**To:** design office
**Subject:** open-bed fibre laser sheet cutter

Our dealers sell to small sheet-metal shops that now buy in their laser-cut blanks. These shops want a cutter of their own for single parts and short runs. Plan for 200 machines a year.

**What it must do**
- Cut a field of 1300 x 900 mm.
- Rapid moves across the sheet of at least 50 m/min, acceleration of at least 5 m/s², position repeated within ±0.05 mm.
- Carry a full sheet 20 mm thick (190 kg), 700 to 900 mm above the floor, loaded by hand from the front.
- Let one person clear the scrap without tools.
- Run one shift a day among iron dust and sparks, with no daily greasing.

**Limits**
- Table and everything fixed to it: 2.4 m wide, 2.1 m deep, 2.2 m high, so that it travels assembled.
- Whole machine under 1500 kg.
- 400 V three-phase, 9 kW.
- EN 60204-1 and EN ISO 11553-1. The buyer provides a closed laser room; its door contact must stop the machine.

**What it must mate with**
- The contracted laser: 1 kW, water-cooled, 420 x 380 x 133 mm, drawing 3.5 kW. Its fibre is one unbroken length with a QBH plug. It may bend to 150 mm radius at rest and 200 mm where it moves.
- The contracted cutting head: 3.5 kg, 364 mm high, four M6 screws at 100 x 78 mm.
- The buyer's extraction sleeve, for a 200 x 120 mm spigot. Bottled oxygen and nitrogen and a chiller stand beside the machine.

**Cost**
Works cost should stay under €25,000, laser included.

**Means**
We have a general machine builder's shop: turning, milling, grinding, sawing, sheet and tube work, welding, coating and assembly. Foundries, forges, moulders, extruders, stampers and electronics houses supply us.

## Design

## What the brief comes to

A 20 mm sheet puts 1.9 kN on the table. The moving masses are estimates: gantry 150 kg, carriage 50 kg, vertical slide with head 10 kg. At 5 m/s² the lengthwise axis (Y) therefore moves 210 kg and the cross axis (X) 60 kg. I design the drives for 60 m/min, to have something in hand.

## Move the head, not the sheet

| Layout | At the brief's limits | Verdict |
|---|---|---|
| Sheet moves on a table | 1035 table + 900 travel + two 135 rims = 2205 mm | over 2.1 m |
| Arm held at one side | 60 kg at the end of 1630 mm: 590 x 1630³ / (3 x 69,000 x 11.3e6) = 1.1 mm sag | too soft |
| Gantry on two sides | same load and section at mid-span: 0.07 mm | chosen |

The section value counts only the beam's two upright walls, 8 x 204 mm. The height sensor follows what sag remains.

## A bed that stays straight under 1500 kg

The bed is welded tube. Its main tubes weigh about 410 kg. Cast in iron at 20 mm walls, a side beam of the same outline weighs 2.2 times as much; over the whole frame that adds some 500 kg and breaks the mass limit.

Each side beam is 160 x 240 x 8. With the carriage at one side, the gantry puts about 1.3 kN on it at mid-span: 1324 x 1500³ / (48 x 210,000 x 49e6) = 0.01 mm, before counting the strut below it.

Welding pulls the frame, so each beam gets a 20 mm pad that is milled afterwards. Rail and rack seat against one 3 mm ridge on it, which sets them parallel.

## Racks, and two motors for Y

| Y drive | Why it loses or wins |
|---|---|
| One motor, cross shaft of 30 mm | the far side takes 525 N x 0.032 m = 17 N m; 1630 mm of shaft twists by 0.14 mm at the rack |
| Linear motors | magnet tracks and scales work against the cost aim, and magnets collect iron dust |
| Two motors on racks | chosen |

For X, a 25 mm ball screw with 25 mm lead turns at 2000 rpm for 50 m/min. Over 1450 mm, with one end fixed and one floating, its 22 mm core also whirls at about 2000 rpm. X gets a rack too, with the same reducer, pinion and adjusting plate as Y.

| Axis | Needed at 5 m/s², with rotors | Continuous thrust |
|---|---|---|
| Y | (210 + 55) x 5 = 1325 N | 2 x 7.2 x 5 x 0.95 / 0.03183 = 2149 N |
| X | (60 + 23) x 5 = 415 N | 716 N |
| Z | 10 x 14.8 + 22 x 5 = 258 N | 718 N |

A pinion turn is 200 mm, so 60 m/min needs 1500 rpm from 2000 rpm motors. Peak torque behind a Y reducer is 21 x 5 x 0.95 = 100 N m; it is rated at 110. The whole gantry's weight on one size 25 block would be 8% of its 26.5 kN.

Z has only 125 mm to travel, so a 16 x 10 ball screw suits it. Its motor has a spring brake, since the slide would otherwise drop when power fails.

## A fibre that may not bend tighter than 200 mm

Y and X use drag chains with an 80 mm pitch and link stops at 23°: 80 / (2 sin 11.5°) = 200 mm. The size of that bend places the X tray low behind the beam, 915 mm above the floor. Its left end climbs at 13° over the left Y motor and unscrews to free it.

The Z loop rises from a mast behind the carriage and comes down to the slide. With its ends 423 mm apart, it tops out at about 1975 mm, inside the height limit.

## Sparks, scrap and fumes

The sheet lies on 24 toothed slats of 3 mm, 780 mm above the floor. They lift out of three combs by hand. The middle comb stands 0.3 mm out of line, which takes up the slots' play so that the slats don't rock.

Under them, slopes at 55° reach from 136 to 1184 mm behind the front. The cutting field is 160 to 1060, so what drops between the slats slides into a scrap cart on castors. The exception is the end of the fume duct: it stands into the hopper, and scrap can rest on its flat top, 200 mm wide and about 110 long. A skirt leaves 2 mm beside the cart's rim, so the blower draws from the table. Bellows cover the X and Y guides.

## Laser and controls apart

Under the table there is dust, and plates land on top. Source, drives and computer therefore stand in a separate wheeled console. Power and signals go to the bed in two conduits with keyed plugs. The fibre has no plug on the way and is clamped at both ends of its floor run.

The lead from the laser room's door contact enters the console by a gland of its own and ends on six terminals between the contactors. They put the contact's two channels in series with those of the stop button; the buyer's contact must therefore open two circuits.

## What each piece is made from

At 200 a year, laser cutting and folding need no tools of their own. An extrusion die pays because it forms rail lands, ribs and screw ports along the whole beam.

| Pieces | Material | Process and what it asks |
|---|---|---|
| Frame tubes | S235 | sawn, welded |
| Rail pads | S235 | flat bar, milled after welding |
| Combs, slats, hopper | S235, 3 and 5 mm | laser; slots shaped in the cut |
| Covers, shroud, console, cart | DC01, mostly 2 mm | laser, folded; reliefs where a flange ends inside the blank |
| Beam | 6063-T6 | extruded; foot and seats milled |
| Beam seats | A356 | sand cast with 1.5° draft, then milled |
| Carriage, saddle, Z slide | 6061-T6 | milled plate, pinned and screwed |
| Switchgear plate | galvanised DX51D | laser, tapped; left bare for earthing |

Milling a beam seat from solid would start from 216 x 420 x 130 mm, or 32 kg of aluminium. The carriage's parts are flat, so plate saves a pattern.

Bought: guides, racks, reducers, motors, ball screw, chains, bellows, valves and switchgear.

## Build and service

1. Weld the bed, mill its pads, paint and level it.
2. Fit the Y guides and racks, then the seats.
3. Build beam, carriage and slide on the bench; lower them on, square the beam and dowel it.
4. Fit the Y drives and set each pinion's mesh with two jack screws.
5. Fit the X bellows and the head, then the X drive in the same way, then chains, fibre, Y bellows and covers.
6. Join the console.

A pump oils the eight X and Y blocks. The hood's sides come off with the chains in place.

## Check against the brief

| Target | Verdict |
|---|---|
| 1300 x 900 mm | met: travels of 1300 and 900 |
| 50 m/min, 5 m/s² | met by calculation: X 60 m/min, Y held to 50, thrust as above |
| ±0.05 mm | to be tested, once the control compensates for the 0.06 to 0.08 mm of play on reversal |
| 190 kg at 700–900 mm | load and height met: 780 mm, about 46 MPa in the middle comb, where S235 yields at 235; loading by hand missed: the front rim has no rollers, and even at a friction of 0.2 sliding such a sheet in takes 1900 x 0.2 = 380 N, about twice what one person should push. Before release it needs rolling support over the rim and the slats that retracts for cutting, tried with a full sheet |
| Scrap without tools | met for the cart, which rolls out; reaching scrap on the fume duct, 0.9 m behind the front, by lifting out a few slats is to be tested |
| No daily greasing | to be tested: racks, Z blocks and ball nut are greased by hand |
| One shift a day in iron dust and sparks | not shown: bellows and wipers have to be tried in it |
| 2.4 x 2.1 x 2.2 m | met: 2.11 x 1.86 x 1.98 m |
| 1500 kg | met by estimate: 1200 kg; to be weighed |
| 400 V, 9 kW | to be tested: motors 4.4, laser 3.5 and controls 0.24 kW add up to 8.1 kW, and the losses of motors and drives come on top |
| Fibre radius | X and Y held to 200 mm by stops; Z isn't held until its chain gets narrower stops (see below); Z and the fixed bends to be measured |
| Laser, head and extraction fit | met as drawn: the console holds the 420 x 380 x 133 mm source, the Z slide takes the 364 mm head on four M6 at 100 x 78 mm, and the duct's end measures 200 x 120 mm outside |
| Bottles and chiller | met as drawn: valves and water manifold at the rear of the bed have couplings for their hoses, and the source's water hoses leave the console's back |
| Door contact | met: with only the stop and reset buttons on the safety relay, an open door would leave the laser running; in series with the stop button, the contact stops the machine as that button does |
| EN 60204-1, EN ISO 11553-1 | to be assessed |
| €25,000 | not costed; racks, shared gearing and tool-free sheet work serve it, but bought parts and shop hours must be added up before release |

The model still lacks the rolling support: how its rollers stand among the slats, what raises and lowers them and how they carry 1.9 kN have to be worked out.

Weak spots I accept or must still settle:

- On reversal, 3 arcmin in the reducer is 0.03 mm at the rack, and the mesh adds 0.03 to 0.05. The control must compensate for it.
- The Z chain's own stops would allow a 100 mm radius, and the position of its ends alone can't keep the standing loop from folding that far. It needs links that stop at 17°: 60 / (2 sin 8.5°) = 203 mm.
- Only the height sensor guards the nozzle against tipped parts. The control must also lift the head on its way over cut parts; that has to be set up and tried.
- If the drives die at 60 m/min with the carriage at one end, the nearer buffer sees about 78 J against its 70 J. At 50 m/min it is 54 J, so the control holds Y to that speed; it leaves nothing in hand over the brief.
- The cart needs 1.8 m of free floor on the left; we have yet to ask the buyers whether their laser rooms have it.

design.py (build123d, millimetres) builds the pieces and their assembly, and ends with product, the parts list, where each made piece names the folder of its shop programs. Its other words: bodies: what moves as one, the first standing still; joins: how the copies of a body hold; joints: a tree, each at 0 in the pose drawn; stops: copies that meet at the end of a range; loops: pins that close a linkage; couples: gears, screws, belts and cables; cables: drawn only; order: each copy with the way it comes from, and how far; show: about six seconds of the product at work; slings: cloth or cord fast to two bodies; carries: the load of its use; yearly: how many are made in a year; spec: the ratings, loads, sizes and flows of such a product; drives: what moves each axis; tools: tool points with their payload; unit: two parts of one bought reducer or screw. Part 1 of 6:

FILE: design.py
"""Open-bed fibre laser sheet cutter, 1300 x 900 mm, with its console."""
import math

from build123d import *


# ---------------------------------------------------------------- sizes
SHEET, PLATE, MOUNT_T, NUT_T, BRACKET, BRACKET_R = 2, 3, 4, 5, 6, 8  # covers; decks and slats; mounting plates; nut plates; chain brackets and their bends
X_RANGE, Y_RANGE, Z_RANGE, FOCUS_RANGE = (-1300, 0), (-45, 855), (-125, 0), (-12, 12)
PITCH = {3: 0.5, 4: 0.7, 5: 0.8, 6: 1, 8: 1.25, 20: 2.5}
CLEARANCE = {3: 3.4, 4: 4.5, 5: 5.5, 6: 6.6, 8: 9}
COUNTERBORE = {4: 7.5, 5: 9.5, 6: 11, 8: 14}
LEAD_IN, EDGE_BREAK, FIT, DOWEL, PIN = 0.5, 0.3, 0.05, (8, 24), (6, 20)
DIAMOND_D, DIAMOND_W, DIAMOND_LAND = 5.98, 4.6, 1  # a diamond pin's head: over the lands, across the relief, and a land's width
DIAMOND_SEAT, DIAMOND_PRESS, DIAMOND_SUNK = 8, 0.02, 0.3  # its shank: the seat, the interference, and how far the shoulder lies under the joint

# Bed, outside
BED_W, BED_L, RIM_Z, SKIRT_Z = 2100, 1800, 780, 205
END_RIM, SIDE_RIM, LIP, OPENING = 135, 50, 15, 1350
PANEL_W, PANEL_D, PANEL_LOW, PANEL_HIGH, PANEL_STEP, TRIM_H = 2020, 15, 240, 400, (-80, 160), 55
LEG, LEG_WALL, LEG_X, LEG_Y = 160, 8, 810, 150

# Bed, inside
FOOT_Z, FOOT_T, LEVEL_PAD_D, LEVEL_PAD_T, DIMPLE_D, DIMPLE, PAD_CHAMFER = 12, 20, 120, 10, 20.5, 3, 2
LEG_WINDOW, LEG_WINDOW_Z = (100, 110, 10), 66  # for the levelling spanner
SIDE_H, SIDE_TOP, SIDE_L, CAP_T = 240, 680, 1660, 6
CROSS_W, CROSS_H, CROSS_WALL, CROSS_TOP, CROSS_YS = 100, 160, 6, 630, (130, 1190, 1650)
TIE, TIE_WALL, STRUT, STRUT_WALL = 100, 6, 70, 5
POST_D, END_POST_ZS, SIDE_POST_ZS, SIDE_POST_Y, BUSH_D = 25, (260, 410), (330, 620), 110, 16
BEARER_Y, BEARER_FLANGE = 125, 95
COMB_T, COMB_H, COMB_XS, COMB_Y, COMB_L, SLAT_PLAY = 5, 110, (-600, 0, 600), 130, 1080, 0.3
SLAT_L, SLAT_H, SLAT_TOP, SLAT_Y, SLAT_PITCH, SLATS = 1320, 90, RIM_Z, 155, 45, 24  # rims, slat tips and balls lie in one plane
TOOTH_PITCH, TOOTH_H, SLAT_NOTCH = 30, 22, 10
HOPPER_Y, HOPPER_Z, HOPPER_H, HOPPER_MOUTH, HOPPER_ANGLE, SLOPE_L = 660, SKIRT_Z, 430, 360, 55, 600  # the slopes reach over both cross tubes
DUCT_W, DUCT_H, DUCT_L, DUCT_WALL = 200, 120, 960, 4
DRAWER_X, DRAWER_W, DRAWER_H, DRAWER_L, DRAWER_RIM, DRAWER_NOSE, HOPPER_SKIRT = -1000, 440, 130, 1820, 30, (60, 16), 50
CASTOR_H, WHEEL_AT, CART_CASTORS, HANDLE, HANDLE_Z = 60, (-18, 0, -38), (1400, 340), (120, 45, 12), -35
BALL_H, BALL_D, BALL_Y = 30, 25, 50
DECK_Y, DECK_L, DECK_H, DECK_STRIP = 1222, 450, SLAT_TOP - BALL_H - CROSS_TOP, (1060, 20)
VALVE_PLATE, VALVE_X, PUMP_PLATE, PUMP_X = (320, 330), 500, (180, 330), -420  # the oil stands far from the oxygen
TROUGH_W, TROUGH_X, Y_BELLOWS_TOP, PLEAT, CLOTH, FRAME_T, EAR = 264, 865, 762, 25, 3, 4, 15
BELLOWS_START, BELLOWS_END, BELLOWS_FOOT = 142, 1790, 85

# Guides and racks; lateral sizes count from the rail's middle
RAIL_25 = dict(w=23, h=22, waist=16.6, hole=7, head=11, sink=9, top=40, gap=5.5, block=(84, 58, 48), holes=35, thread=6, deep=8)  # HG 25
RAIL_15 = dict(w=15, h=15, waist=11, hole=4.5, head=7.5, sink=5.3, top=28, gap=4.3, block=(61.4, 39.4, 34), holes=26, thread=4, deep=5)  # HG 15
RAIL_PITCH, Y_RAIL_L, X_RAIL_L, Z_RAIL_L = 60, 1380, 1680, 340
Y_RAIL_X, Y_RAIL_Z, Y_BLOCK_YS = 815, 700, (445, 725)
PAD_L, PAD_W, PAD_EDGE, RIDGE = 1400, 120, 58, 3
RACK, RACK_BACK, RACK_HOLE, RACK_HOLE_PITCH, Y_RACK_L, X_RACK_L = 24, 40, 9, 125, 1300, 1500
MODULE, TEETH, FEED_PER_TURN, PINION_W, REDUCTION = 2, 30, 200, 26, 5  # helical
PINION_R = FEED_PER_TURN / math.tau
HELIX = math.acos(MODULE * TEETH / 2 / PINION_R)
PINION_OFF = RACK_BACK + RACK - MODULE + PINION_R
STRIKER, STRIKER_OFF, STOP_BLOCK, STOP_OFF, BUFFER_D, BUFFER, BUFFER_Z = (60, 22, 28), -37, (60, 25, 30), -39, 25, 35, 19.5
SWITCH, SWITCH_FACE, SWITCH_GAP = (30, 18, 10), 7, 2
TRIP, OVERRUN = 5, 30  # sensor and buffer, past each end of X and Y; from full speed the drives stop X in 20 and Y in 15 of the 25 between them
Z_TRIP = 4  # the middle of the sensor's face, past each end of Z, with room to brake before the pad

# Rack drives
SADDLE_T, ADJUSTER, ADJUSTER_HOLES, ADJUST, JACK_PITCH, JACK_Z, WASHER = 20, (172, 114, 12), (150, 76), 3, 70, 7, (16, 8.4, 1.6)
REDUCER_PILOT, REDUCER_PCD, REDUCER_H, SHAFT, SHAFT_END, SHAFT_SHOULDER = 80, 100, 105, 22, -72, -38
SERVO_130 = dict(flange=130, thick=12, pilot=(110, 6), pcd=145, hole=9, shaft=(SHAFT, 55), plug=(28, 45))
SERVO_60 = dict(flange=60, thick=8, pilot=(50, 3), pcd=70, hole=5.5, shaft=(14, 30), plug=(16, 20))
Y_SERVO_L, X_SERVO_L, Z_SERVO_L = 168, 148, 167

# Gantry
SEAT_X, SEAT_Y, SEAT_W, SEAT_L, SEAT_H = 880, 385, 216, 420, 130
PLINTH, SEAT_FLOOR, SEAT_TAIL, SEAT_ROOM, SEAT_CORNER, DRAFT = 40, 23, 50, 180, 8, 1.5
SEAT_POCKETS, CABLE_WINDOW, CABLE_RISE, SEAT_OIL_Y = ((28, 162), (192, 408)), (76, 36, 10), (928, 600), 630
SEAT_Z = Y_RAIL_Z + RAIL_25["top"]
BEAM_L, BEAM_Y, BEAM_D, BEAM_H = 1920, 405, 143, 235
BEAM_WALL, BEAM_RIB, BEAM_TUBE, BEAM_FLANGE, BEAM_FOOT, BEAM_LAND = 8, 6, 56, (-20, 170), 12, 20
TOP_RAIL, FRONT_RAIL, FRONT_LAND, BEAM_STEP = 20, 80, (60, 132), 216
BEAM_PORTS = ((14, 20), (132, 20), (14, 207), (132, 204))
BEAM_Z = SEAT_Z + SEAT_H
COVER_X, COVER_W, COVER_Y, COVER_D, COVER_Z, COVER_H, COVER_R, END_PLATE_T = 905, 80, 330, 253, 858, 307, 25, 12
X_BELLOWS_TOP, X_BELLOWS_CORNER = 1160, 12
X_PLEATS, Y_PLEATS = 36, (28, 26)  # a fold packs to CLOTH and opens to nearly twice PLEAT
X_TRAY_W, X_TRAY_Z, X_TRAY_KNEE, X_TRAY_CLIMB, KNEE_GAP = 140, 915, -240, 13, 2  # low enough for the chain's bend; left of the knee it climbs over the left Y servo
X_TRAY, TRAY_BRACKET_XS = (X_TRAY_KNEE + KNEE_GAP, 550), (-200, 400)
X_TRAY_END, END_BRACKET_XS = (-740, -KNEE_GAP), (-60, -440)  # along the slope, from the knee; it comes off with its own brackets, to free the left Y servo
TRAY_BRACKET, TRAY_BRACKET_HOLES = (60, 195, 115), (65, 100)  # width, arm and leg; the screws lie clear of the tray's rim
Y_TRAY_L, Y_TRAY_W, Y_TRAY_Z = 1600, 156, 210

# Carriage and Z slide
HEAD_X = -X_RANGE[0] / 2
CARRIAGE_W, CARRIAGE_H, CARRIAGE_T, CARRIAGE_Z, X_BLOCK_X = 276, 432, 25, 890, 85
CARRIAGE_BACK = BEAM_Y - RAIL_25["top"]
CARRIAGE_Y = CARRIAGE_BACK - CARRIAGE_T
SADDLE_L, GUSSET_T, GUSSET_H, JACK_BLOCK, PINION_GUARD = 233, 15, (155, 135), (120, 16, 20), (58, 52)
SADDLE_OIL = [(s * 54, y) for s in (-1, 1) for y in (9, 60)[::s]]  # over the end caps of the X blocks
SADDLE_Z = BEAM_Z + BEAM_H + RAIL_25["top"]
Z_RAIL_X, Z_RAIL_Z, Z_BLOCK_ZS = 85, 1065, (1060, 1190)
SLIDE_W, SLIDE_H, SLIDE_T, SLIDE_WEB, SLIDE_CHANNEL, SLIDE_Z = 210, 250, 32, 14, 128, 980
SLIDE_Y = CARRIAGE_Y - RAIL_15["top"] - SLIDE_T
SCREW_D, SCREW_LEAD, SCREW_L, SCREW_TOP, SUPPORT_W, SUPPORT_H, END_PAD = 16, 10, 222, 1250, 60, 25, 12
NUT_D, NUT_PCD, NUT_Z, NUT_HOUSING, NUT_ANGLES = 28, 38, 1220.5, (76, 42, 40), (0, 45, 135, 180, 225, 315)  # SFU1610
MOTOR_PLATE, DOG, DOG_Z = (120, 84, 15), (22, 40, 30), 1105
HEAD_AXIS, HEAD_HOLES, HEAD_HOLE_Z, HEAD_LUG, HEAD_H, FOCUS_Z = 75.5, (100, 78), 150, 18, 364, 150
CUT_HEIGHT, NOZZLE_DIP = 1.5, 3.5  # the nozzle over the slat tips on thin sheet, and under them at the end of Z, to touch off and to follow a sheet that lies low
NOZZLE_Z = SLAT_TOP - NOZZLE_DIP - Z_RANGE[0]
SHROUD_W, SHROUD_Y, SHROUD_Z, SHROUD_TOP, SHROUD_R, ARCH_W, ARCH_H = 280, 130, 875, 1560, 22, 144, 157
HOOD_Z, HOOD_L, HOOD_FLANGE, HOOD_WINDOW, HOOD_WINDOW_AT, CHAIN_SHELF = 1185, 230, 30, (60, 110, 12), (94, 1490), (80, 136)
HOOD_BACK = CARRIAGE_BACK + SADDLE_L

# Drag chains
LINK_PITCH, CHAIN_R = 80, 200
OPEN_LINK = dict(pitch=LINK_PITCH, w=120, h=55, swing=(-10, 2 * math.degrees(math.asin(LINK_PITCH / 2 / CHAIN_R))), closed=False)
CLOSED_LINK = dict(pitch=60, w=86, h=45, swing=(-5, 35), closed=True)
CHEEK, CROSS_BAR, CHAIN_FLOOR, CLAMP_T, Z_CHAIN_OFF, X_CHAIN_Y, Y_CHAIN_X = 10, 5, 10, 14, 18, 678, 968
LINK_LIFT = OPEN_LINK["h"] / 2 + 1

# What runs in the chains, with its diameter and its lane
LOOM = {"X power": 10, "X encoder": 7, "Z power": 8, "Z encoder": 7, "upper sensor": 4, "lower sensor": 4, "right power": 10, "right encoder": 7, "left power": 10, "left encoder": 7,
        "left sensor": 4, "right sensor": 4, "head lead": 7, "gas": 8, "water in": 6, "water out": 6, "fibre": 8, "oil": 4, "earth": 4, "height lead": 4}
LANE_PITCH = 10.8
LANES = dict(zip(LOOM, [(LANE_PITCH * i, v) for i in range(-4, 5) for v in (-6, 6)] + [(-2 * LANE_PITCH, 0), (LANE_PITCH, 0)]))
WINDOW_LANES = {name: (0.7 * u, 1.33 * v + 3.5 * (-1) ** round(u / LANE_PITCH)) for name, (u, v) in LANES.items()}
Z_LANES = {name: (10.4 * (i - 2.5), 0) for i, name in enumerate(("fibre", "water out", "water in", "gas", "head lead", "height lead"))}
ARMOUR_D, FIBRE_CLAMP, FIBRE_TURN = 20, (50, 30, 18, 33), 240  # the clamp is DIN 3015-1, size 3
SOCKET, SOCKET_CUT, PLUG_MOUTH, CONDUITS = (140, 43, 56), (112, 35), (-100, 0, -50), (55, 32)  # housing size 24 B

# Console; its sizes count from the middle of its front, on the floor
CONSOLE = Pos(1423, -164, 0) * Rot(0, 0, -10)
CON_W, CON_D, CON_Z, CON_TOP, BROW_Z, BROW_D = 560, 600, 90, 1730, 1614, 70
SKID_W, SKID_H, SKID_X, CASTOR_YS, CASTOR_HOLES = 90, 30, 230, (45, 555), 48
BEZEL_Z, BEZEL_H, WELL_W, WELL_H, WELL_D, WELL_Z = 1120, 492, 496, 360, 34, 1408
SCREEN, SCREEN_Z, BUTTON_XS, BUTTON_Z, BUTTON_HOLE = (476, 268), 1397, (-190, -100, -10, 80), 1184, 22.3
NICHE_W, NICHE_Z, NICHE_SHELF, NICHE_TOP, NICHE_D = 508, 745, 830, 1082, 240
FLAP_H, FLAP_CORNER, HINGE_X, HINGE, HINGE_HOLES, HINGE_PIN = 256, (45, 22), 170, (48, 40, 5), (30, 26), 6
FLAP_LIP, FLAP_OPEN, STAY_FOOT, STAY_HEAD, STAY_EYE = 25, 90, (170, 875), (15, 990), 4  # raised level, the flap is the keyboard's shelf, below the stop button
VENT, VENT_CUT, VENT_BARB, VENT_X, VENT_Z = 146, 124, 0.8, 135, 258
BEACON = (-68, 300)
DOOR_W, DOOR_H, DOOR_Z, GAP = 486, 1276, 980, 2
BACKPLATE, BACKPLATE_Y, BACKPLATE_Z, RAIL_STRIP = (470, 1080), 300, 1020, (60, 6)
FLOOR_T, CASTOR_PLATE, NUT_PLATE, SOCKET_T, HAND_HOLE, HAND_HOLE_AT, KEYBOARD_LEAD = 6, 76, (44, 14), 4, (110, 80, 15), (185, 70), (0, 25, 4)
HOSE_WINDOW, HOSE_Z, SOURCE_PORTS = (110, 30, 12), CON_Z + FLOOR_T + FIBRE_CLAMP[2], ((-38, ARMOUR_D), (4, 16), (30, 16))  # fibre, water in and water out
MAIN_SWITCH, GLAND, MAINS_D, LUG_T, LUG_BARREL, TOOTHED_WASHER = (400, 1300), (90, 70), 16, 1, (0, -14, 4), (11, 6.4, 0.7)
ROOM_GLAND, ROOM_LEAD = (160, 70), 6  # for the lead from the laser room's door contact
DIN_RAIL, DIN_RAIL_Y = (450, 35, 7.5), -340  # EN 60715
SOURCE, SOURCE_Y, BOARD, STANDOFF = (420, 380, 133), 280, (130, 80, 1.6), 10
BOARD_HOLES = [(x, y) for x in (-60, 0, 60) for y in (-35, 35)]
BOARD_TERMINALS = {"supply": (-40, 33), "inputs": (30, 33), "bed": (-30, -33), "beacon": (40, -33)}
BRAKE_LEAD = 7  # where the Z brake's pair leaves the bed terminal, from its middle

# Bought gear: width, height, depth
SWITCHGEAR = {"Servo drive": (85, 162, 180), "Z servo drive": (60, 162, 155), "Computer": (240, 170, 60), "Height controller": (100, 150, 45), "Power supply": (97, 159, 30),
              "Safety relay": (22.5, 100, 115), "Contactor": (45, 78, 86), "Drive breaker": (72, 82, 72), "Source breaker": (36, 82, 72), "Control breaker": (36, 82, 72),
              "Room terminals": (34, 50, 48)}
ON_RAIL = ("Safety relay", "Contactor", "Drive breaker", "Source breaker", "Control breaker", "Room terminals")
VALVES = {"Gas valve": (40, 80, 50), "Proportional valve": (50, 100, 50), "Water manifold": (40, 60, 30)}
GEAR = SWITCHGEAR | VALVES | {"Oil pump": (120, 190, 85), "Earth bar": (14, 70, 16), "Oil distributor": (20, 70, 22), "Preamplifier": (30, 50, 22)}
INLETS, INLET_L, BAR_PORTS = {"Gas valve": (12,), "Proportional valve": (12,), "Water manifold": (-12, 12)}, 18, range(-25, 26, 10)

# ---------------------------------------------------------------- places
UP, DOWN, RIGHT, LEFT, BACK, FRONT = (0, 0, 1), (0, 0, -1), (1, 0, 0), (-1, 0, 0), (0, 1, 0), (0, -1, 0)
STANDING, HANGING = (Align.CENTER, Align.CENTER, Align.MIN), (Align.CENTER, Align.CENTER, Align.MAX)
CUT = Mode.SUBTRACT
SIDES = (1, -1)


def facing(x, y, z, way, along=None):
    """A place whose z looks the given way."""
    return Plane((x, y, z), along or (BACK if way[0] else RIGHT), way).location


def grid(a, b):
    return [(i * a / 2, j * b / 2) for i in (-1, 1) for j in (-1, 1)]


def square_on(pcd):
    return grid(pcd / math.sqrt(2), pcd / math.sqrt(2))


def row(length, pitch):
    count = int((length - 16) // pitch) + 1
    return [(i - (count - 1) / 2) * pitch for i in range(count)]


def spots(places, points, z=0, way=UP):
    return [place * facing(x, y, z, way) for place in places for x, y in points]


def point(place, x=0, y=0, z=0):
    return (place * Pos(x, y, z)).position


def heading(place, way):
    return point(place, *way) - point(place)


def both_sides(x, y, z):
    """The right place and, turned half round, the left one."""
    return [Pos(x, y, z), Pos(-x, y, z) * Rot(0, 0, 180)]


MID_Y, INNER_X, OUTER_X, SIDE_Z, LEG_Z = BED_L / 2, LEG_X - LEG / 2, LEG_X + LEG / 2, SIDE_TOP - SIDE_H, FOOT_Z + FOOT_T
ENDS = [Pos(0, 0, 0), Pos(0, BED_L, 0) * Rot(0, 0, 180)]
CORNERS = [end * Pos(s * LEG_X, LEG_Y, 0) for end, order in zip(ENDS, (SIDES, SIDES[::-1])) for s in order]
SIDE_BEAMS = both_sides(LEG_X, MID_Y, SIDE_Z + SIDE_H / 2)
END_COVERS = [end * Pos(0, 0, SKIRT_Z) for end in ENDS]
SIDE_COVERS = both_sides(BED_W / 2, MID_Y, SKIRT_Z)
GUARDS = both_sides(INNER_X, MID_Y, RIM_Z)
PANEL_AT = facing(0, -PANEL_D, SKIRT_Z, FRONT)
PANEL_BUSHES = spots([PANEL_AT], [(-960, 95), (-960, 195), (-320, 175), (320, 175), (960, 95), (960, 345)], -PANEL_D, DOWN)
TRIM_AT = facing(0, 0, SKIRT_Z, FRONT)
TRIM_STUDS = spots([TRIM_AT], [(x, (PANEL_HIGH if x > 0 else PANEL_LOW) + TRIM_H / 2) for x in range(-975, 976, 390)], 0, DOWN)
END_POSTS = [corner * facing(0, SHEET - LEG_Y, z, FRONT) for corner in CORNERS for z in END_POST_ZS]
SIDE_POSTS = [facing(s * (BED_W / 2 - SHEET), y, z, (s, 0, 0)) for y in (SIDE_POST_Y, BED_L - SIDE_POST_Y) for s in SIDES for z in SIDE_POST_ZS]
BEARERS = [end * Pos(0, BEARER_Y, CROSS_TOP) for end in ENDS]
BELLOWS_PLATES = [Pos(s * TROUGH_X, y, SIDE_TOP) * Rot(0, 0, turn) for y, turn in ((BELLOWS_START, 0), (BELLOWS_END, 180)) for s in SIDES]
SLOPES = [Pos(0, HOPPER_Y, HOPPER_Z) * Rot(0, 0, turn) * Pos(0, HOPPER_MOUTH / 2, 0) * Rot(HOPPER_ANGLE, 0, 0) for turn in (180, 0)]
DUCT_Z = SKIRT_Z + TIE + DUCT_H / 2
COMBS = [Pos(x, COMB_Y + SLAT_PLAY / 2 * (1 if x else -1), CROSS_TOP) for x in COMB_XS]  # the middle one is set off by the play, so that the slats can't rock
DRAWER_AT = Pos(DRAWER_X, HOPPER_Y, CASTOR_H + DRAWER_H)
DRAWER_CASTORS = spots([DRAWER_AT * Pos(DRAWER_L / 2, 0, 0)], grid(*CART_CASTORS), -DRAWER_H)
HANDLE_AT = DRAWER_AT * facing(-SHEET, 0, HANDLE_Z, LEFT)
DECK_AT = Pos(0, DECK_Y, CROSS_TOP)
BALL_UNITS = [DECK_AT * Pos(x, BALL_Y, DECK_H) for x in (-480, -160, 160, 480)]
DECK_STRIP_AT = DECK_AT * Pos(0, BALL_Y, DECK_H - PLATE - NUT_T)
VALVE_PLATE_AT, PUMP_PLATE_AT = (facing(x, CROSS_YS[2] + CROSS_W / 2, 400, BACK, LEFT) for x in (VALVE_X, PUMP_X))
Y_TRAY_AT = Pos(Y_CHAIN_X, MID_Y, Y_TRAY_Z)

STRIKER_Y = sum(Y_BLOCK_YS) / 2
Y_MID, Y_DRIVE_Y = STRIKER_Y + sum(Y_RANGE) / 2, 707
Y_RAILS = [Pos(s * Y_RAIL_X, Y_MID, Y_RAIL_Z) * Rot(0, 0, -90 * s) for s in SIDES]
BEAM_AT = Pos(0, BEAM_Y, BEAM_Z)
X_RAILS = [BEAM_AT * Pos(0, TOP_RAIL, BEAM_H), BEAM_AT * facing(0, 0, FRONT_RAIL, FRONT, LEFT)]
Y_RACKS, X_RACK = [rail * Pos(0, RACK_BACK, 0) for rail in Y_RAILS], X_RAILS[0] * Pos(0, RACK_BACK, 0)
BLOCKS = [rail * Pos(s * (Y_MID - y), 0, 0) for rail, s in zip(Y_RAILS, SIDES) for y in Y_BLOCK_YS]
BLOCKS += [rail * Pos(s * HEAD_X + x, 0, 0) for rail, s in zip(X_RAILS, SIDES) for x in (-X_BLOCK_X, X_BLOCK_X)]
# Right Y, left Y and X: the rail beside which the striker runs, where the striker stands, and half the travel
TRACKS = [*((rail, s * (Y_MID - STRIKER_Y), (Y_RANGE[1] - Y_RANGE[0]) / 2) for rail, s in zip(Y_RAILS, SIDES)), (X_RAILS[1], -HEAD_X, HEAD_X)]
STRIKERS = [rail * facing(at, STRIKER_OFF, RAIL_25["top"], DOWN) for rail, at, _ in TRACKS]
SWITCHES = [rail * Pos(0, STRIKER_OFF, 0) * end for rail, _, half in TRACKS for end in both_sides(half + STRIKER[0] / 2 + TRIP - SWITCH_FACE, 0, 0)]
STOPS = [rail * Pos(0, STOP_OFF, 0) * end for rail, _, half in TRACKS for end in both_sides(half + STRIKER[0] / 2 + OVERRUN + BUFFER, 0, 0)]
STOP_DOWELS, STRIKER_DOWELS = spots(STOPS, [(37, 0)]), spots(STRIKERS, [(0, -3)])
DRIVE_RUNS = [s * (Y_MID - Y_DRIVE_Y) for s in SIDES] + [HEAD_X]
ADJUSTERS = [rail * Pos(run, PINION_OFF, RAIL_25["top"] + SADDLE_T) for rail, run in zip(Y_RAILS + X_RAILS[:1], DRIVE_RUNS)]
REDUCERS = [plate * Pos(0, 0, ADJUSTER[2]) for plate in ADJUSTERS]
OUTPUTS = [reducer * Rot(0, 0, -360 * run / FEED_PER_TURN) for reducer, run in zip(REDUCERS, DRIVE_RUNS)]
SERVOS = [reducer * Pos(0, 0, REDUCER_H) for reducer in REDUCERS]

SEATS = [Pos(s * SEAT_X, SEAT_Y, SEAT_Z) for s in SIDES]
BEAM_DOWELS = [Pos(s * 902, BEAM_Y + 157, BEAM_Z) for s in SIDES]
END_PLATES = [Pos(s * (BEAM_L + END_PLATE_T) / 2, COVER_Y, COVER_Z) for s in SIDES]
BEAM_COVERS = [Pos(s * COVER_X, COVER_Y, COVER_Z) for s in SIDES]
X_TRAY_AT = Pos(0, X_CHAIN_Y, X_TRAY_Z)
X_TRAY_END_AT = X_TRAY_AT * Pos(X_TRAY_KNEE, 0, SHEET + LINK_LIFT) * Rot(0, X_TRAY_CLIMB, 0) * Pos(0, 0, -SHEET - LINK_LIFT)  # tilted about the chain's pin at the knee
TRAY_SEATS = [tray * Pos(x, BEAM_Y + BEAM_D - X_CHAIN_Y, 0) for tray, xs in ((X_TRAY_AT, TRAY_BRACKET_XS), (X_TRAY_END_AT, END_BRACKET_XS)) for x in xs]
TRAY_BRACKETS = [seat * facing(0, 0, -BRACKET, DOWN, LEFT) for seat in TRAY_SEATS[:-1]] + TRAY_SEATS[-1:]  # three have their legs up, the highest has its leg down
HANGER_AT = Pos(OUTER_X + 4, 450, SEAT_Z)
Y_BELLOWS = [facing(s * TROUGH_X, y, Y_BELLOWS_TOP, BACK, LEFT) for y in (BELLOWS_START, SEAT_Y + SEAT_L) for s in SIDES]
Y_BELLOWS_L = (SEAT_Y - BELLOWS_START, BELLOWS_END - SEAT_Y - SEAT_L)
X_BELLOWS = [facing(x, COVER_Y + COVER_D / 2, X_BELLOWS_TOP, RIGHT) for x in (HEAD_X + CARRIAGE_W / 2, -BEAM_L / 2)]
X_BELLOWS_L = [(BEAM_L - CARRIAGE_W) / 2 - s * HEAD_X for s in SIDES]

CARRIAGE_AT = facing(HEAD_X, CARRIAGE_BACK, CARRIAGE_Z + CARRIAGE_H / 2, FRONT)
SADDLE_AT = Pos(HEAD_X, CARRIAGE_BACK + SADDLE_L / 2, SADDLE_Z)
PINION_GUARD_AT = SADDLE_AT * Pos(0, SADDLE_L / 2, 0)
GUSSET_X = (CARRIAGE_W - GUSSET_T) / 2
GUSSETS = [facing(HEAD_X + s * GUSSET_X - GUSSET_T / 2, CARRIAGE_BACK, SADDLE_Z + SADDLE_T, RIGHT) for s in SIDES]
JACK_BLOCK_AT = SADDLE_AT * Pos(0, (SADDLE_L - JACK_BLOCK[1]) / 2 - 2, SADDLE_T)
JACK_NUTS = [at * facing(s * JACK_PITCH / 2, SEAT_X + SEAT_W / 2 - Y_RAIL_X - PINION_OFF, JACK_Z, BACK) for at in ADJUSTERS[:2] for s in SIDES]
JACK_NUTS += [JACK_BLOCK_AT * facing(s * JACK_PITCH / 2, JACK_BLOCK[1] / 2, JACK_Z, BACK) for s in SIDES]
Z_RAILS = [facing(HEAD_X + s * Z_RAIL_X, CARRIAGE_Y, Z_RAIL_Z, FRONT, UP) for s in SIDES]
Z_BLOCKS = [rail * Pos(z - Z_RAIL_Z, 0, 0) for rail in Z_RAILS for z in Z_BLOCK_ZS]
SWITCHES += [facing(HEAD_X + 120, CARRIAGE_Y, DOG_Z + z + s * (DOG[2] / 2 + Z_TRIP) + SWITCH_FACE, FRONT, DOWN) for z, s in zip(Z_RANGE[::-1], SIDES)]
SCREW_AT = Pos(HEAD_X, CARRIAGE_Y - SUPPORT_H, SCREW_TOP)
NUT_AT = SCREW_AT * Pos(0, 0, NUT_Z - SCREW_TOP)
FLOATING_AT = SCREW_AT * Pos(0, 0, -SCREW_L - 20)
COUPLING_AT = SCREW_AT * Pos(0, 0, 37)
MOTOR_PLATE_AT = SCREW_AT * Pos(0, 0, CARRIAGE_Z + CARRIAGE_H - SCREW_TOP)
MOTOR_PLATE_OFF = SUPPORT_H + CARRIAGE_T - MOTOR_PLATE[1] / 2
Z_SERVO_AT = MOTOR_PLATE_AT * Pos(0, 0, MOTOR_PLATE[2]) * Rot(0, 0, 90)
SLIDE_AT = facing(HEAD_X, SLIDE_Y, SLIDE_Z + SLIDE_H / 2, BACK, UP)
DOG_AT = facing(HEAD_X + SLIDE_W / 2, CARRIAGE_Y - SWITCH[2] - SWITCH_GAP - DOG[1] / 2, DOG_Z, RIGHT)
HEAD_AT = Pos(HEAD_X, SLIDE_Y - HEAD_AXIS, NOZZLE_Z)
CHAIN_POST_AT = Pos(HEAD_X, SLIDE_Y - HEAD_AXIS + CLOSED_LINK["h"] / 2 + 1, SLIDE_Z + SLIDE_H)
SADDLE_PINS = [facing(HEAD_X + s * 80, CARRIAGE_BACK, SADDLE_Z + SADDLE_T / 2, FRONT) for s in SIDES]
MOTOR_PINS = spots([MOTOR_PLATE_AT], [(s * 34, SUPPORT_H + CARRIAGE_T / 2) for s in SIDES])
HOUSING_PINS = [NUT_AT * facing(s * 29, -NUT_HOUSING[1] / 2, -NUT_HOUSING[2] / 2, FRONT) for s in SIDES]
HEAD_PINS = [HEAD_AT * facing(s * 45, HEAD_AXIS, HEAD_HOLE_Z - (HEAD_HOLES[1] + HEAD_LUG + PIN[0]) / 2, FRONT) for s in SIDES]  # the head's lower lugs stand on them
ROUND_PINS, DIAMOND_PINS = zip(SADDLE_PINS, MOTOR_PINS, HOUSING_PINS)  # in each pair the round pin locates and the diamond pin clocks
SHROUD_AT, CHAIN_BRACKET_AT = Pos(HEAD_X, SHROUD_Y, SHROUD_Z), Pos(HEAD_X, HOOD_BACK, HOOD_Z)
HOOD_H = SHROUD_TOP - SHEET - HOOD_Z
HOOD_TOP_AT = Pos(HEAD_X, CARRIAGE_BACK + GAP + HOOD_L / 2, SHROUD_TOP - SHEET)
HOODS = [HOOD_TOP_AT * side for side in both_sides(SHROUD_W / 2, 0, -HOOD_H)]
HOOD_NUT_PLATES = [hood * Pos(-17, 0, HOOD_H - SHEET - NUT_T) * Rot(0, 0, 90) for hood in HOODS]

BEZEL_AT = CONSOLE * facing(0, 0, BEZEL_Z, FRONT)
WELL_AT = CONSOLE * facing(0, WELL_D, WELL_Z, FRONT)
MONITOR_AT = CONSOLE * facing(0, WELL_D, SCREEN_Z, BACK, LEFT)
MONITOR_EARS = grid(400, 314)
STUDS = spots([MONITOR_AT], MONITOR_EARS) + [CONSOLE * facing(x, 0, BEZEL_Z + BEZEL_H / 2 + z, BACK) for x, z in grid(530, 450)]
BUTTONS = [CONSOLE * facing(x, -PLATE, BUTTON_Z, FRONT) for x in BUTTON_XS]
VENTS = [CONSOLE * facing(s * VENT_X, 0, VENT_Z, FRONT) for s in SIDES]
FLAP_AT = CONSOLE * facing(0, 0, NICHE_TOP - GAP, FRONT)
DOOR_AT = CONSOLE * facing(0, CON_D, DOOR_Z, BACK, LEFT)
HINGES = [FLAP_AT * Pos(s * HINGE_X, GAP / 2, 0) for s in SIDES] + [DOOR_AT * Pos(-(DOOR_W + GAP) / 2, s * 480, 0) * Rot(0, 0, 90) for s in SIDES]
NUT_PLATES = [hinge * Pos(0, leaf * HINGE_HOLES[1] / 2, -SHEET - NUT_T) for leaf in SIDES for hinge in HINGES[::leaf]]
STAY_WAY, FLAP_PIN = Vector(0, *STAY_HEAD) - Vector(0, *STAY_FOOT), Vector(0, -HINGE_PIN, NICHE_TOP - GAP / 2)
STAY_L = STAY_WAY.length
STAY_STROKE = (FLAP_PIN + (Vector(0, *STAY_HEAD) - FLAP_PIN).rotate(Axis.X, -FLAP_OPEN) - Vector(0, *STAY_FOOT)).length - STAY_L
STAYS = [CONSOLE * facing(s * (NICHE_W / 2 + SHEET - PANEL_D), *STAY_FOOT, (-s, 0, 0), tuple(STAY_WAY)) for s in SIDES]
STAY_HEADS = [stay * Pos(STAY_L, 0, STAY_EYE) for stay in STAYS]
STUDS += [DOOR_AT * facing(-200, -560, -SHEET, DOWN)]
LOCK_X = DOOR_W / 2 - 26
LOCK_AT = DOOR_AT * Pos(LOCK_X, 0, 0)
SHELL_AT = CONSOLE * Pos(0, 0, CON_Z)
BACK_AT = CONSOLE * facing(0, CON_D, CON_Z, BACK, LEFT)
CONSOLE_SIDES = [SHELL_AT * Pos(s * (CON_W - SHEET) / 2, 0, 0) for s in SIDES]
MAIN_SWITCH_AT = CONSOLE * facing(CON_W / 2, *MAIN_SWITCH, RIGHT)
SKIDS = [CONSOLE * Pos(s * SKID_X, 0, CON_Z - SKID_H / 2) for s in SIDES]
CASTORS = [skid * Pos(0, y, -SKID_H / 2) * Rot(0, 0, turn) for skid, turn in zip(SKIDS, (180, 90)) for y in CASTOR_YS]
BACKPLATE_AT = CONSOLE * facing(0, BACKPLATE_Y, BACKPLATE_Z, BACK, LEFT)
RAIL_STRIPS = [BACKPLATE_AT * side for side in both_sides(CON_W / 2 - SHEET - RAIL_STRIP[0] / 2, 0, -RAIL_STRIP[1])]
SOURCE_AT = SHELL_AT * Pos(0, SOURCE_Y, FLOOR_T)
BOARD_AT = BACKPLATE_AT * Pos(-130, 200, MOUNT_T + STANDOFF)
DIN_RAIL_AT = BACKPLATE_AT * Pos(0, DIN_RAIL_Y, MOUNT_T)
FIBRE_CLAMPS = [SHELL_AT * Pos(SOURCE_PORTS[0][0], 550, FLOOR_T), facing(OUTER_X, 1450, ARMOUR_D / 2 + 2 * FIBRE_TURN, RIGHT, UP)]
EARTH_POINTS = [SHELL_AT * Pos(-150, 550, FLOOR_T), facing(OUTER_X, 1540, SIDE_Z + 110, RIGHT), *(facing(x, BEAM_Y + BEAM_D, 1005, BACK, LEFT) for x in (720, 660)),
                SADDLE_AT * Pos(104, 20, SADDLE_T), STUDS[8]]  # console, bed, two on the beam, carriage, door; all are masked bare
EARTH_LUGS = [at * Pos(0, 0, TOOTHED_WASHER[2]) for at in EARTH_POINTS]
BEACON_AT = CONSOLE * Pos(*BEACON, CON_TOP)
# Power and signal on the bed, then on the console
CONNECTORS = [Y_TRAY_AT * Pos(x, 640, SHEET) * Rot(0, 0, 90) for x in (-40, 22)] + [CONSOLE * facing(90, CON_D - SHEET, z, FRONT, LEFT) for z in (200, 270)]
GEAR_AT = {name: spots([BACKPLATE_AT], at, MOUNT_T) for name, at in {
    "Servo drive": [(-165, -60), (-55, -60), (55, -60)], "Z servo drive": [(160, -60)], "Computer": [(80, 410)], "Height controller": [(-140, 410)],
    "Power supply": [(150, 185)]}.items()}
GEAR_AT |= {name: [DIN_RAIL_AT * Pos(x, 0, 0) for x in xs] for name, xs in zip(ON_RAIL, ([-10], [-55, -165], [45], [135], [200], [-110]))}
GEAR_AT |= {name: spots([VALVE_PLATE_AT], at, MOUNT_T) for name, at in {"Gas valve": [(-50, -10), (0, -10)], "Proportional valve": [(115, -10)], "Water manifold": [(-115, 0)]}.items()}
GEAR_AT["Oil pump"] = [PUMP_PLATE_AT * Pos(0, -30, MOUNT_T)]
GEAR_AT["Preamplifier"] = [facing(HEAD_X - Z_RAIL_X, SLIDE_Y, sum(Z_BLOCK_ZS) / 2, FRONT)]
GEAR_AT["Earth bar"] = [BACKPLATE_AT * facing(0, -480, MOUNT_T, UP, BACK)]
GEAR_AT["Oil distributor"] = [facing(100, BEAM_Y + BEAM_D, 950, BACK, LEFT), facing(HEAD_X, CARRIAGE_BACK + 35, SADDLE_Z + SADDLE_T, UP, FRONT)]


class Chain:
    """A drag chain. Its place is the fixed pin, with x along the first link and z toward the inside of the bend.
    In the bend each link turns by curl degrees; past the first link the tray slopes up by climb degrees."""

    def __init__(self, axis, link, place, end, count, curl, bodies, way, climb=0):
        self.axis, self.link, self.place, self.end, self.count, self.curl, self.way, self.climb = axis, link, place, Vector(end), count, curl, Vector(way), climb
        self.bodies = [bodies[0], *(f"{axis} chain link {i + 1}" for i in range(count)), bodies[1]]
        self.drawn = self.lie(0)
        pins = self.pins(self.drawn)
        self.links = [place * Pos(u, 0, w) * Rot(0, -angle, 0) for (u, w), angle in zip(pins, self.drawn)]
        self.fixed, self.moving = place * Pos(-link["pitch"], 0, 0), place * Pos(pins[-1][0], 0, pins[-1][1]) * Rot(0, 180, 0)
        from_pin = link["h"] / 2 + 1 + CLAMP_T / 2
        self.clamps = [place * Pos(-from_pin, 0, 0), self.moving * Pos(from_pin, 0, 0)]

    def slopes(self, start, arch):
        """Links lie in the tray up to start, curl, and then rise by arch degrees, flattening toward the moving end."""
        ramp = lambda v: min(max(v, 0), 1)
        bend = 180 - self.climb - arch
        top = start + bend / self.curl
        return [self.climb * ramp(i) + bend * ramp((i - start) / (top - start)) + arch * ramp((i - top) / max(1.6 * (self.count - top), 1)) for i in range(self.count)]

    def pins(self, slopes):
        pins = [(0, 0)]
        for angle in map(math.radians, slopes):
            pins.append((pins[-1][0] + self.link["pitch"] * math.cos(angle), pins[-1][1] + self.link["pitch"] * math.sin(angle)))
        return pins

    def lie(self, travel):
        """The slope of each link when the axis has travelled so far."""
        goal = point(self.place.inverse(), *(self.end + self.way * travel))
        start, arch = (self.count + goal.X / self.link["pitch"] - 180 / self.curl - 1) / 2, 2 * self.curl
        for _ in range(80):
            (u, w), (us, ws), (ua, wa) = (self.pins(self.slopes(start + a, arch + b))[-1] for a, b in ((0, 0), (0.01, 0), (0, 0.01)))
            step = 0.004 / ((us - u) * (wa - w) - (ua - u) * (ws - w))
            start += step * ((goal.X - u) * (wa - w) - (goal.Z - w) * (ua - u))
            arch += step * ((goal.Z - w) * (us - u) - (goal.X - u) * (ws - w))
        return self.slopes(start, arch)

    def swing(self, i):
        """How far a link can turn on the one before it."""
        return [round(limit - self.drawn[i] + self.drawn[i - 1], 2) for limit in self.link["swing"]]

    def hinges(self, travel):
        change = [0, *(now - drawn for now, drawn in zip(self.lie(travel), self.drawn))]
        return [b - a for a, b in zip(change, change[1:])]


def chain_holes(link, fixed):
    """The tapped holes in the floor of a chain's end bracket."""
    x = (link["pitch"] - link["h"] / 2) / 2
    return [(x if fixed else link["pitch"] - x, s * (link["w"] / 2 - 22)) for s in SIDES]


Y_CHAIN = Chain("Y", OPEN_LINK, facing(Y_CHAIN_X, 870, Y_TRAY_Z + SHEET + LINK_LIFT, UP, FRONT), (Y_CHAIN_X, 385, 643), 14, 23, ("bed", "gantry"), BACK)
X_CHAIN = Chain("X", OPEN_LINK, facing(X_TRAY_KNEE + OPEN_LINK["pitch"], X_CHAIN_Y, X_TRAY_Z + SHEET + LINK_LIFT, UP, LEFT),
                (HEAD_X - 185, X_CHAIN_Y, 1505), 18, 23, ("gantry", "carriage"), RIGHT, X_TRAY_CLIMB)
Z_CHAIN = Chain("Z", CLOSED_LINK, facing(HEAD_X + Z_CHAIN_OFF, HOOD_BACK + BRACKET + CLOSED_LINK["h"] / 2 + 1, 1710, FRONT, UP),
                (HEAD_X + Z_CHAIN_OFF, SLIDE_Y - HEAD_AXIS, 1655), 13, 16.2, ("carriage", "slide"), UP)
CHAINS = (Y_CHAIN, X_CHAIN, Z_CHAIN)
CHAIN_SHELF_AT = Pos(X_CHAIN.end.X + LINK_LIFT + CHAIN_SHELF[0] / 2, HOOD_BACK + BRACKET + CHAIN_SHELF[1] / 2, X_CHAIN.end.Z - LINK_LIFT)

# ---------------------------------------------------------------- screws
# All screws on the bed's guides, the gantry, the carriage and the slide go in with medium thread locker.
SCREW_PLACES = {}
STANDARDS = {"Cap screw": "ISO4762", "Button screw": "ISO7380", "Set screw": "ISO4026"}


class Screws:
    """A set of equal screws. Each seat is where a head bears; grip is the length of shank before the thread takes hold."""

    def __init__(self, kind, d, length, grip, seats):
        self.d, self.length, self.grip, self.seats = d, length, grip, seats
        places = SCREW_PLACES.setdefault((kind, d, length), [])
        self.names = [f"{kind} M{d}x{length}-{len(places) + i + 1}" for i in range(len(seats))]
        places += seats


def caps(*sizes):
    return Screws("Cap screw", *sizes)


def buttons(*sizes):
    return Screws("Button screw", *sizes)


def rail_screws(rails, size, length, screw):
    grip = size["h"] - size["sink"]
    return caps(size["thread"], screw, grip, spots(rails, [(x, 0) for x in row(length, RAIL_PITCH)], grip))


def block_screws(blocks, size, screw):
    grip = screw - size["deep"] + 1
    return caps(size["thread"], screw, grip, spots(blocks, grid(size["holes"], size["holes"]), size["top"] + grip))


def rack_screws(racks, length):
    return caps(6, 30, 17, spots(racks, [(x, RACK_HOLE) for x in row(length, RACK_HOLE_PITCH)], 17))


def chain_screws(chain, fixed, side, grip):
    place = chain.fixed if fixed else chain.moving
    return buttons(6, grip + CHAIN_FLOOR, grip, spots([place], chain_holes(chain.link, fixed), side * (chain.link["h"] / 2 + 1 + grip), (0, 0, side)))


def gear_holes(name):
    w, h, _ = GEAR[name]
    return [(s * (w / 2 + 8), 0) for s in SIDES] if name == "Oil pump" else [(0, s * (h / 2 + 8)) for s in SIDES]


def gear_screws(names):
    return buttons(4, 8, PLATE, [seat for name in names for seat in spots(GEAR_AT[name], gear_holes(name), PLATE)])


END_COVER_SCREWS = [buttons(8, 16, SHEET, spots(posts, [(0, 0)], SHEET)) for posts in (END_POSTS[:4], END_POSTS[4:])]
SIDE_COVER_SCREWS = buttons(8, 16, SHEET, spots(SIDE_POSTS, [(0, 0)], SHEET))
PANEL_SCREWS = buttons(6, 12, SHEET, spots(PANEL_BUSHES, [(0, 0)], SHEET))
GUARD_SCREWS = buttons(6, 12, SHEET, [guard * facing(-SHEET, y, -128, LEFT) for guard in GUARDS for y in (-660, -220, 220, 660)])
BALL_UNIT_SCREWS = buttons(5, 10, SHEET + PLATE, spots(BALL_UNITS, [(-28, 0), (28, 0)], SHEET))
VALVE_SCREWS, GEAR_SCREWS = gear_screws([*VALVES, "Oil pump"]), gear_screws([name for name in (*SWITCHGEAR, "Earth bar") if name not in ON_RAIL])
OIL_SCREWS, PREAMPLIFIER_SCREWS = gear_screws(["Oil distributor"]), gear_screws(["Preamplifier"])
DIN_RAIL_SCREWS = buttons(4, 8, 1, spots([DIN_RAIL_AT], [(x, 0) for x in row(DIN_RAIL[0], 140)], 1))
FIBRE_CLAMP_SCREWS = [caps(6, 30, 24, spots([at], [(s * FIBRE_CLAMP[3] / 2, 0) for s in SIDES], 24)) for at in FIBRE_CLAMPS]
HANDLE_SCREWS = buttons(6, 12, SHEET, spots([HANDLE_AT], [(s * HANDLE[0] / 2, 0) for s in SIDES], -SHEET, DOWN))
DRAWER_CASTOR_SCREWS = buttons(6, 10, 2 * SHEET, spots(DRAWER_CASTORS, grid(CASTOR_HOLES, CASTOR_HOLES), -SHEET, DOWN))
CONNECTOR_HOLES = grid(130, 32)
CONNECTOR_SCREWS = [buttons(4, 12, SHEET + SOCKET_T, spots([at], CONNECTOR_HOLES, -SHEET, DOWN)) for at in CONNECTORS]
FLANGE_NUTS = spots(STUDS[:8], [(0, 0)], SHEET) + [EARTH_LUGS[5] * Pos(0, 0, LUG_T)] + spots(CONNECTORS, CONNECTOR_HOLES, SOCKET_T) + spots(TRIM_STUDS, [(0, 0)], SHEET)
Y_RAIL_SCREWS, X_RAIL_SCREWS = rail_screws(Y_RAILS, RAIL_25, Y_RAIL_L, 25), rail_screws(X_RAILS, RAIL_25, X_RAIL_L, 25)
Y_RACK_SCREWS, X_RACK_SCREWS = rack_screws(Y_RACKS, Y_RACK_L), rack_screws([X_RACK], X_RACK_L)
SEAT_SCREWS, SADDLE_SCREWS, CARRIAGE_SCREWS = (block_screws(blocks, RAIL_25, 25) for blocks in (BLOCKS[:4], BLOCKS[4:6], BLOCKS[6:]))
STRIKER_SCREWS = [caps(6, 30, 20, spots([at], [(-18, 0), (18, 0)], 20)) for at in STRIKERS]
Y_STOP_SCREWS, X_STOP_SCREWS = (caps(6, 30, 18, spots(at, [(23, 0), (51, 0)], 18)) for at in (STOPS[:4], STOPS[4:]))
SWITCH_HOLES = [(-8, -5), (-8, 5)]
Y_SWITCH_SCREWS, X_SWITCH_SCREWS, Z_SWITCH_SCREWS = (caps(3, 12, 6, spots(at, SWITCH_HOLES, 6)) for at in (SWITCHES[:4], SWITCHES[4:6], SWITCHES[6:]))
WASHERS = spots(ADJUSTERS, grid(*ADJUSTER_HOLES), ADJUSTER[2])

ADJUSTER_SCREWS = caps(8, 25, ADJUSTER[2] + WASHER[2], spots(WASHERS, [(0, 0)], WASHER[2]))
JACK_SCREWS = Screws("Set screw", 6, 30, 0, [at * facing(s * JACK_PITCH / 2, ADJUSTER[1] / 2 + 30, JACK_Z, BACK) for at in ADJUSTERS for s in SIDES])
REDUCER_SCREWS = [caps(6, 16, 5.5, spots([at], square_on(REDUCER_PCD), -5.5, DOWN)) for at in REDUCERS]
SERVO_SCREWS = [caps(8, 25, SERVO_130["thick"], spots([at], square_on(SERVO_130["pcd"]), SERVO_130["thick"])) for at in SERVOS]
HUB_SCREWS = [caps(5, 16, 7, [at * facing(17, 6, 88, BACK)]) for at in REDUCERS]
PINION_SCREWS = [buttons(8, 20, 5, [at * facing(0, 0, SHAFT_END - 5, DOWN)]) for at in OUTPUTS]
HANGER_SCREWS = caps(6, 25, 19, spots([HANGER_AT], [(40, -22), (40, 22)], 19))
BEAM_SCREWS = caps(8, 30, BEAM_FOOT, spots([BEAM_AT], [(s * x, y) for s in SIDES for x in (865, 940) for y in (-7, 157)], BEAM_FOOT))
END_PLATE_SCREWS = caps(8, 30, END_PLATE_T, [BEAM_AT * facing(s * (BEAM_L / 2 + END_PLATE_T), y, z, (s, 0, 0)) for s in SIDES for y, z in BEAM_PORTS])
BEAM_COVER_SCREWS = buttons(5, 12, SHEET, [at * seat for at in END_PLATES for seat in (facing(0, 110, COVER_H, UP), facing(0, COVER_D - 50, COVER_H, UP), facing(0, COVER_D, 265, BACK))])
TRAY_SCREWS = buttons(6, 12, BRACKET, [at * facing(0, BRACKET, -z, BACK) for at in TRAY_BRACKETS for z in TRAY_BRACKET_HOLES])
Y_BELLOWS_SCREWS = buttons(5, 10, FRAME_T, [at * facing(x, EAR / 2, z, way) for i, at in enumerate(Y_BELLOWS) for x in (-60, 60) for z, way in ((FRAME_T, UP), (Y_BELLOWS_L[i // 2] - FRAME_T, DOWN))])
X_BELLOWS_SCREWS = buttons(5, 12, FRAME_T, [facing(HEAD_X + s * (CARRIAGE_W / 2 + FRAME_T), y, X_BELLOWS_TOP + 14, (s, 0, 0)) for s in SIDES for y in (410, 520)])
FRAME_SCREWS = buttons(5, 12, FRAME_T, [at * facing(-s * (END_PLATE_T / 2 + FRAME_T), y, z, (-s, 0, 0)) for at, s in zip(END_PLATES, SIDES) for y, z in ((34, 50), (34, 240), (160, 273))])
SADDLE_EDGE_SCREWS = caps(8, 30, 16, [facing(HEAD_X + x, CARRIAGE_BACK - 16, SADDLE_Z + SADDLE_T / 2, FRONT) for x in (-115, -45, 45, 115)])
GUSSET_FRONT_SCREWS = caps(6, 30, 18, [at * facing(-18, y, GUSSET_T / 2, LEFT) for at in GUSSETS for y in (30, 115)])
GUSSET_FOOT_SCREWS = caps(6, 25, 13, [at * facing(x, -13, GUSSET_T / 2, FRONT) for at in GUSSETS for x in (110, 190)])
PINION_GUARD_SCREWS = buttons(5, 12, SHEET, [PINION_GUARD_AT * facing(s * 100, SHEET, SADDLE_T / 2, BACK) for s in SIDES])
JACK_BLOCK_SCREWS = caps(6, 30, JACK_BLOCK[2], spots([JACK_BLOCK_AT], [(-50, 0), (50, 0)], JACK_BLOCK[2]))
Z_RAIL_SCREWS, SLIDE_SCREWS = rail_screws(Z_RAILS, RAIL_15, Z_RAIL_L, 20), block_screws(Z_BLOCKS, RAIL_15, 20)
SUPPORT_SCREWS = caps(5, 40, 30, [at * facing(s * 23, SUPPORT_H - 30, z, FRONT) for at, zs in ((SCREW_AT, (6, 19)), (FLOATING_AT, (10,))) for z in zs for s in SIDES])
NUT_HOLES = [(NUT_PCD / 2 * math.cos(math.radians(a)), NUT_PCD / 2 * math.sin(math.radians(a))) for a in NUT_ANGLES]
NUT_SCREWS = caps(5, 20, 10, spots([NUT_AT], NUT_HOLES, 10))
HOUSING_SCREWS = caps(6, 20, 7, [NUT_AT * facing(x, -NUT_HOUSING[1] / 2 - 7, z - NUT_HOUSING[2] / 2, FRONT) for x, z in grid(58, 22)])
COUPLING_SCREWS = caps(3, 12, 5.5, [COUPLING_AT * facing(11, -4.5, z, FRONT) for z in (5, 29)])
MOTOR_PLATE_SCREWS = caps(6, 30, MOTOR_PLATE[2], spots([MOTOR_PLATE_AT], [(s * 48, SUPPORT_H + CARRIAGE_T / 2) for s in SIDES], MOTOR_PLATE[2]))
Z_SERVO_SCREWS = caps(5, 20, SERVO_60["thick"], spots([Z_SERVO_AT], square_on(SERVO_60["pcd"]), SERVO_60["thick"]))
HEAD_SCREWS = caps(6, 16, 5.5, [HEAD_AT * facing(x, HEAD_AXIS - 5.5, HEAD_HOLE_Z + z, FRONT) for x, z in grid(*HEAD_HOLES)])
CHAIN_POST_SCREWS = caps(6, 16, BRACKET, [facing(HEAD_X + s * 85, SLIDE_Y + SLIDE_T / 2, SLIDE_Z + SLIDE_H + BRACKET, UP) for s in SIDES])
DOG_SCREWS = caps(4, 20, 12, spots([DOG_AT], [(-12, -7), (-12, 7)], 12))
SHROUD_SCREWS = buttons(5, 12, SHEET, [facing(HEAD_X + s * SHROUD_W / 2, CARRIAGE_Y + CARRIAGE_T / 2, z, (s, 0, 0)) for s in SIDES for z in (1215, 1305)])
HOOD_SCREWS = buttons(5, 12, SHEET, [hood * facing(0, y, 55 + z, RIGHT) for hood in HOODS for y, z in grid(150, 70)])
HOOD_TOP_SCREWS = buttons(4, 12, 2 * SHEET, spots(HOOD_NUT_PLATES, [(s * HINGE_HOLES[0] / 2, 0) for s in SIDES], NUT_T + 2 * SHEET))
CHAIN_BRACKET_SCREWS = caps(6, 20, BRACKET, [at * facing(SADDLE_L + BRACKET, y, GUSSET_T / 2, RIGHT) for at in GUSSETS for y in (35, 120)])
CHAIN_SCREWS = {chain.axis: (chain_screws(chain, True, side, grip), chain_screws(chain, False, 1, BRACKET))
                for chain, side, grip in ((Y_CHAIN, -1, SHEET), (X_CHAIN, -1, SHEET), (Z_CHAIN, 1, BRACKET))}
STANDOFFS = spots([BOARD_AT], BOARD_HOLES, -STANDOFF)
BOARD_SCREWS = buttons(3, 6, BOARD[2], spots([BOARD_AT], BOARD_HOLES, BOARD[2]))
CASTOR_SCREWS = buttons(6, 12, SHEET + PLATE, spots(CASTORS, grid(CASTOR_HOLES, CASTOR_HOLES), -SHEET, DOWN))
HINGE_SCREWS = {(leaf, what): buttons(4, 12, HINGE[2] + SHEET, spots(at, [(s * HINGE_HOLES[0] / 2, leaf * HINGE_HOLES[1] / 2) for s in SIDES], HINGE[2]))
                for leaf in SIDES for what, at in (("flap", HINGES[:2]), ("door", HINGES[2:]))}
BACKPLATE_SCREWS = buttons(6, 10, MOUNT_T, spots([BACKPLATE_AT], grid(BACKPLATE[0] - 18, BACKPLATE[1] - 40), MOUNT_T))
EARTH_SCREWS = buttons(6, 10, LUG_T + TOOTHED_WASHER[2], spots(EARTH_LUGS[:5], [(0, 0)], LUG_T))
SOURCE_HOLES = grid(SOURCE[0] - 100, SOURCE[1] + 28)
SOURCE_SCREWS = buttons(5, 10, 5, spots([SOURCE_AT], SOURCE_HOLES, 5))


# ---------------------------------------------------------------- features
def block(x0, x1, y0, y1, z0, z1, mode=Mode.ADD):
    with Locations(((x0 + x1) / 2, (y0 + y1) / 2, (z0 + z1) / 2)):
        Box(abs(x1 - x0), abs(y1 - y0), abs(z1 - z0), mode=mode)


def rod(d, z0, z1, at=((0, 0),), mode=Mode.ADD):
    with Locations(*[(x, y, z0) for x, y in at]):
        Cylinder(d / 2, z1 - z0, align=STANDING, mode=mode)
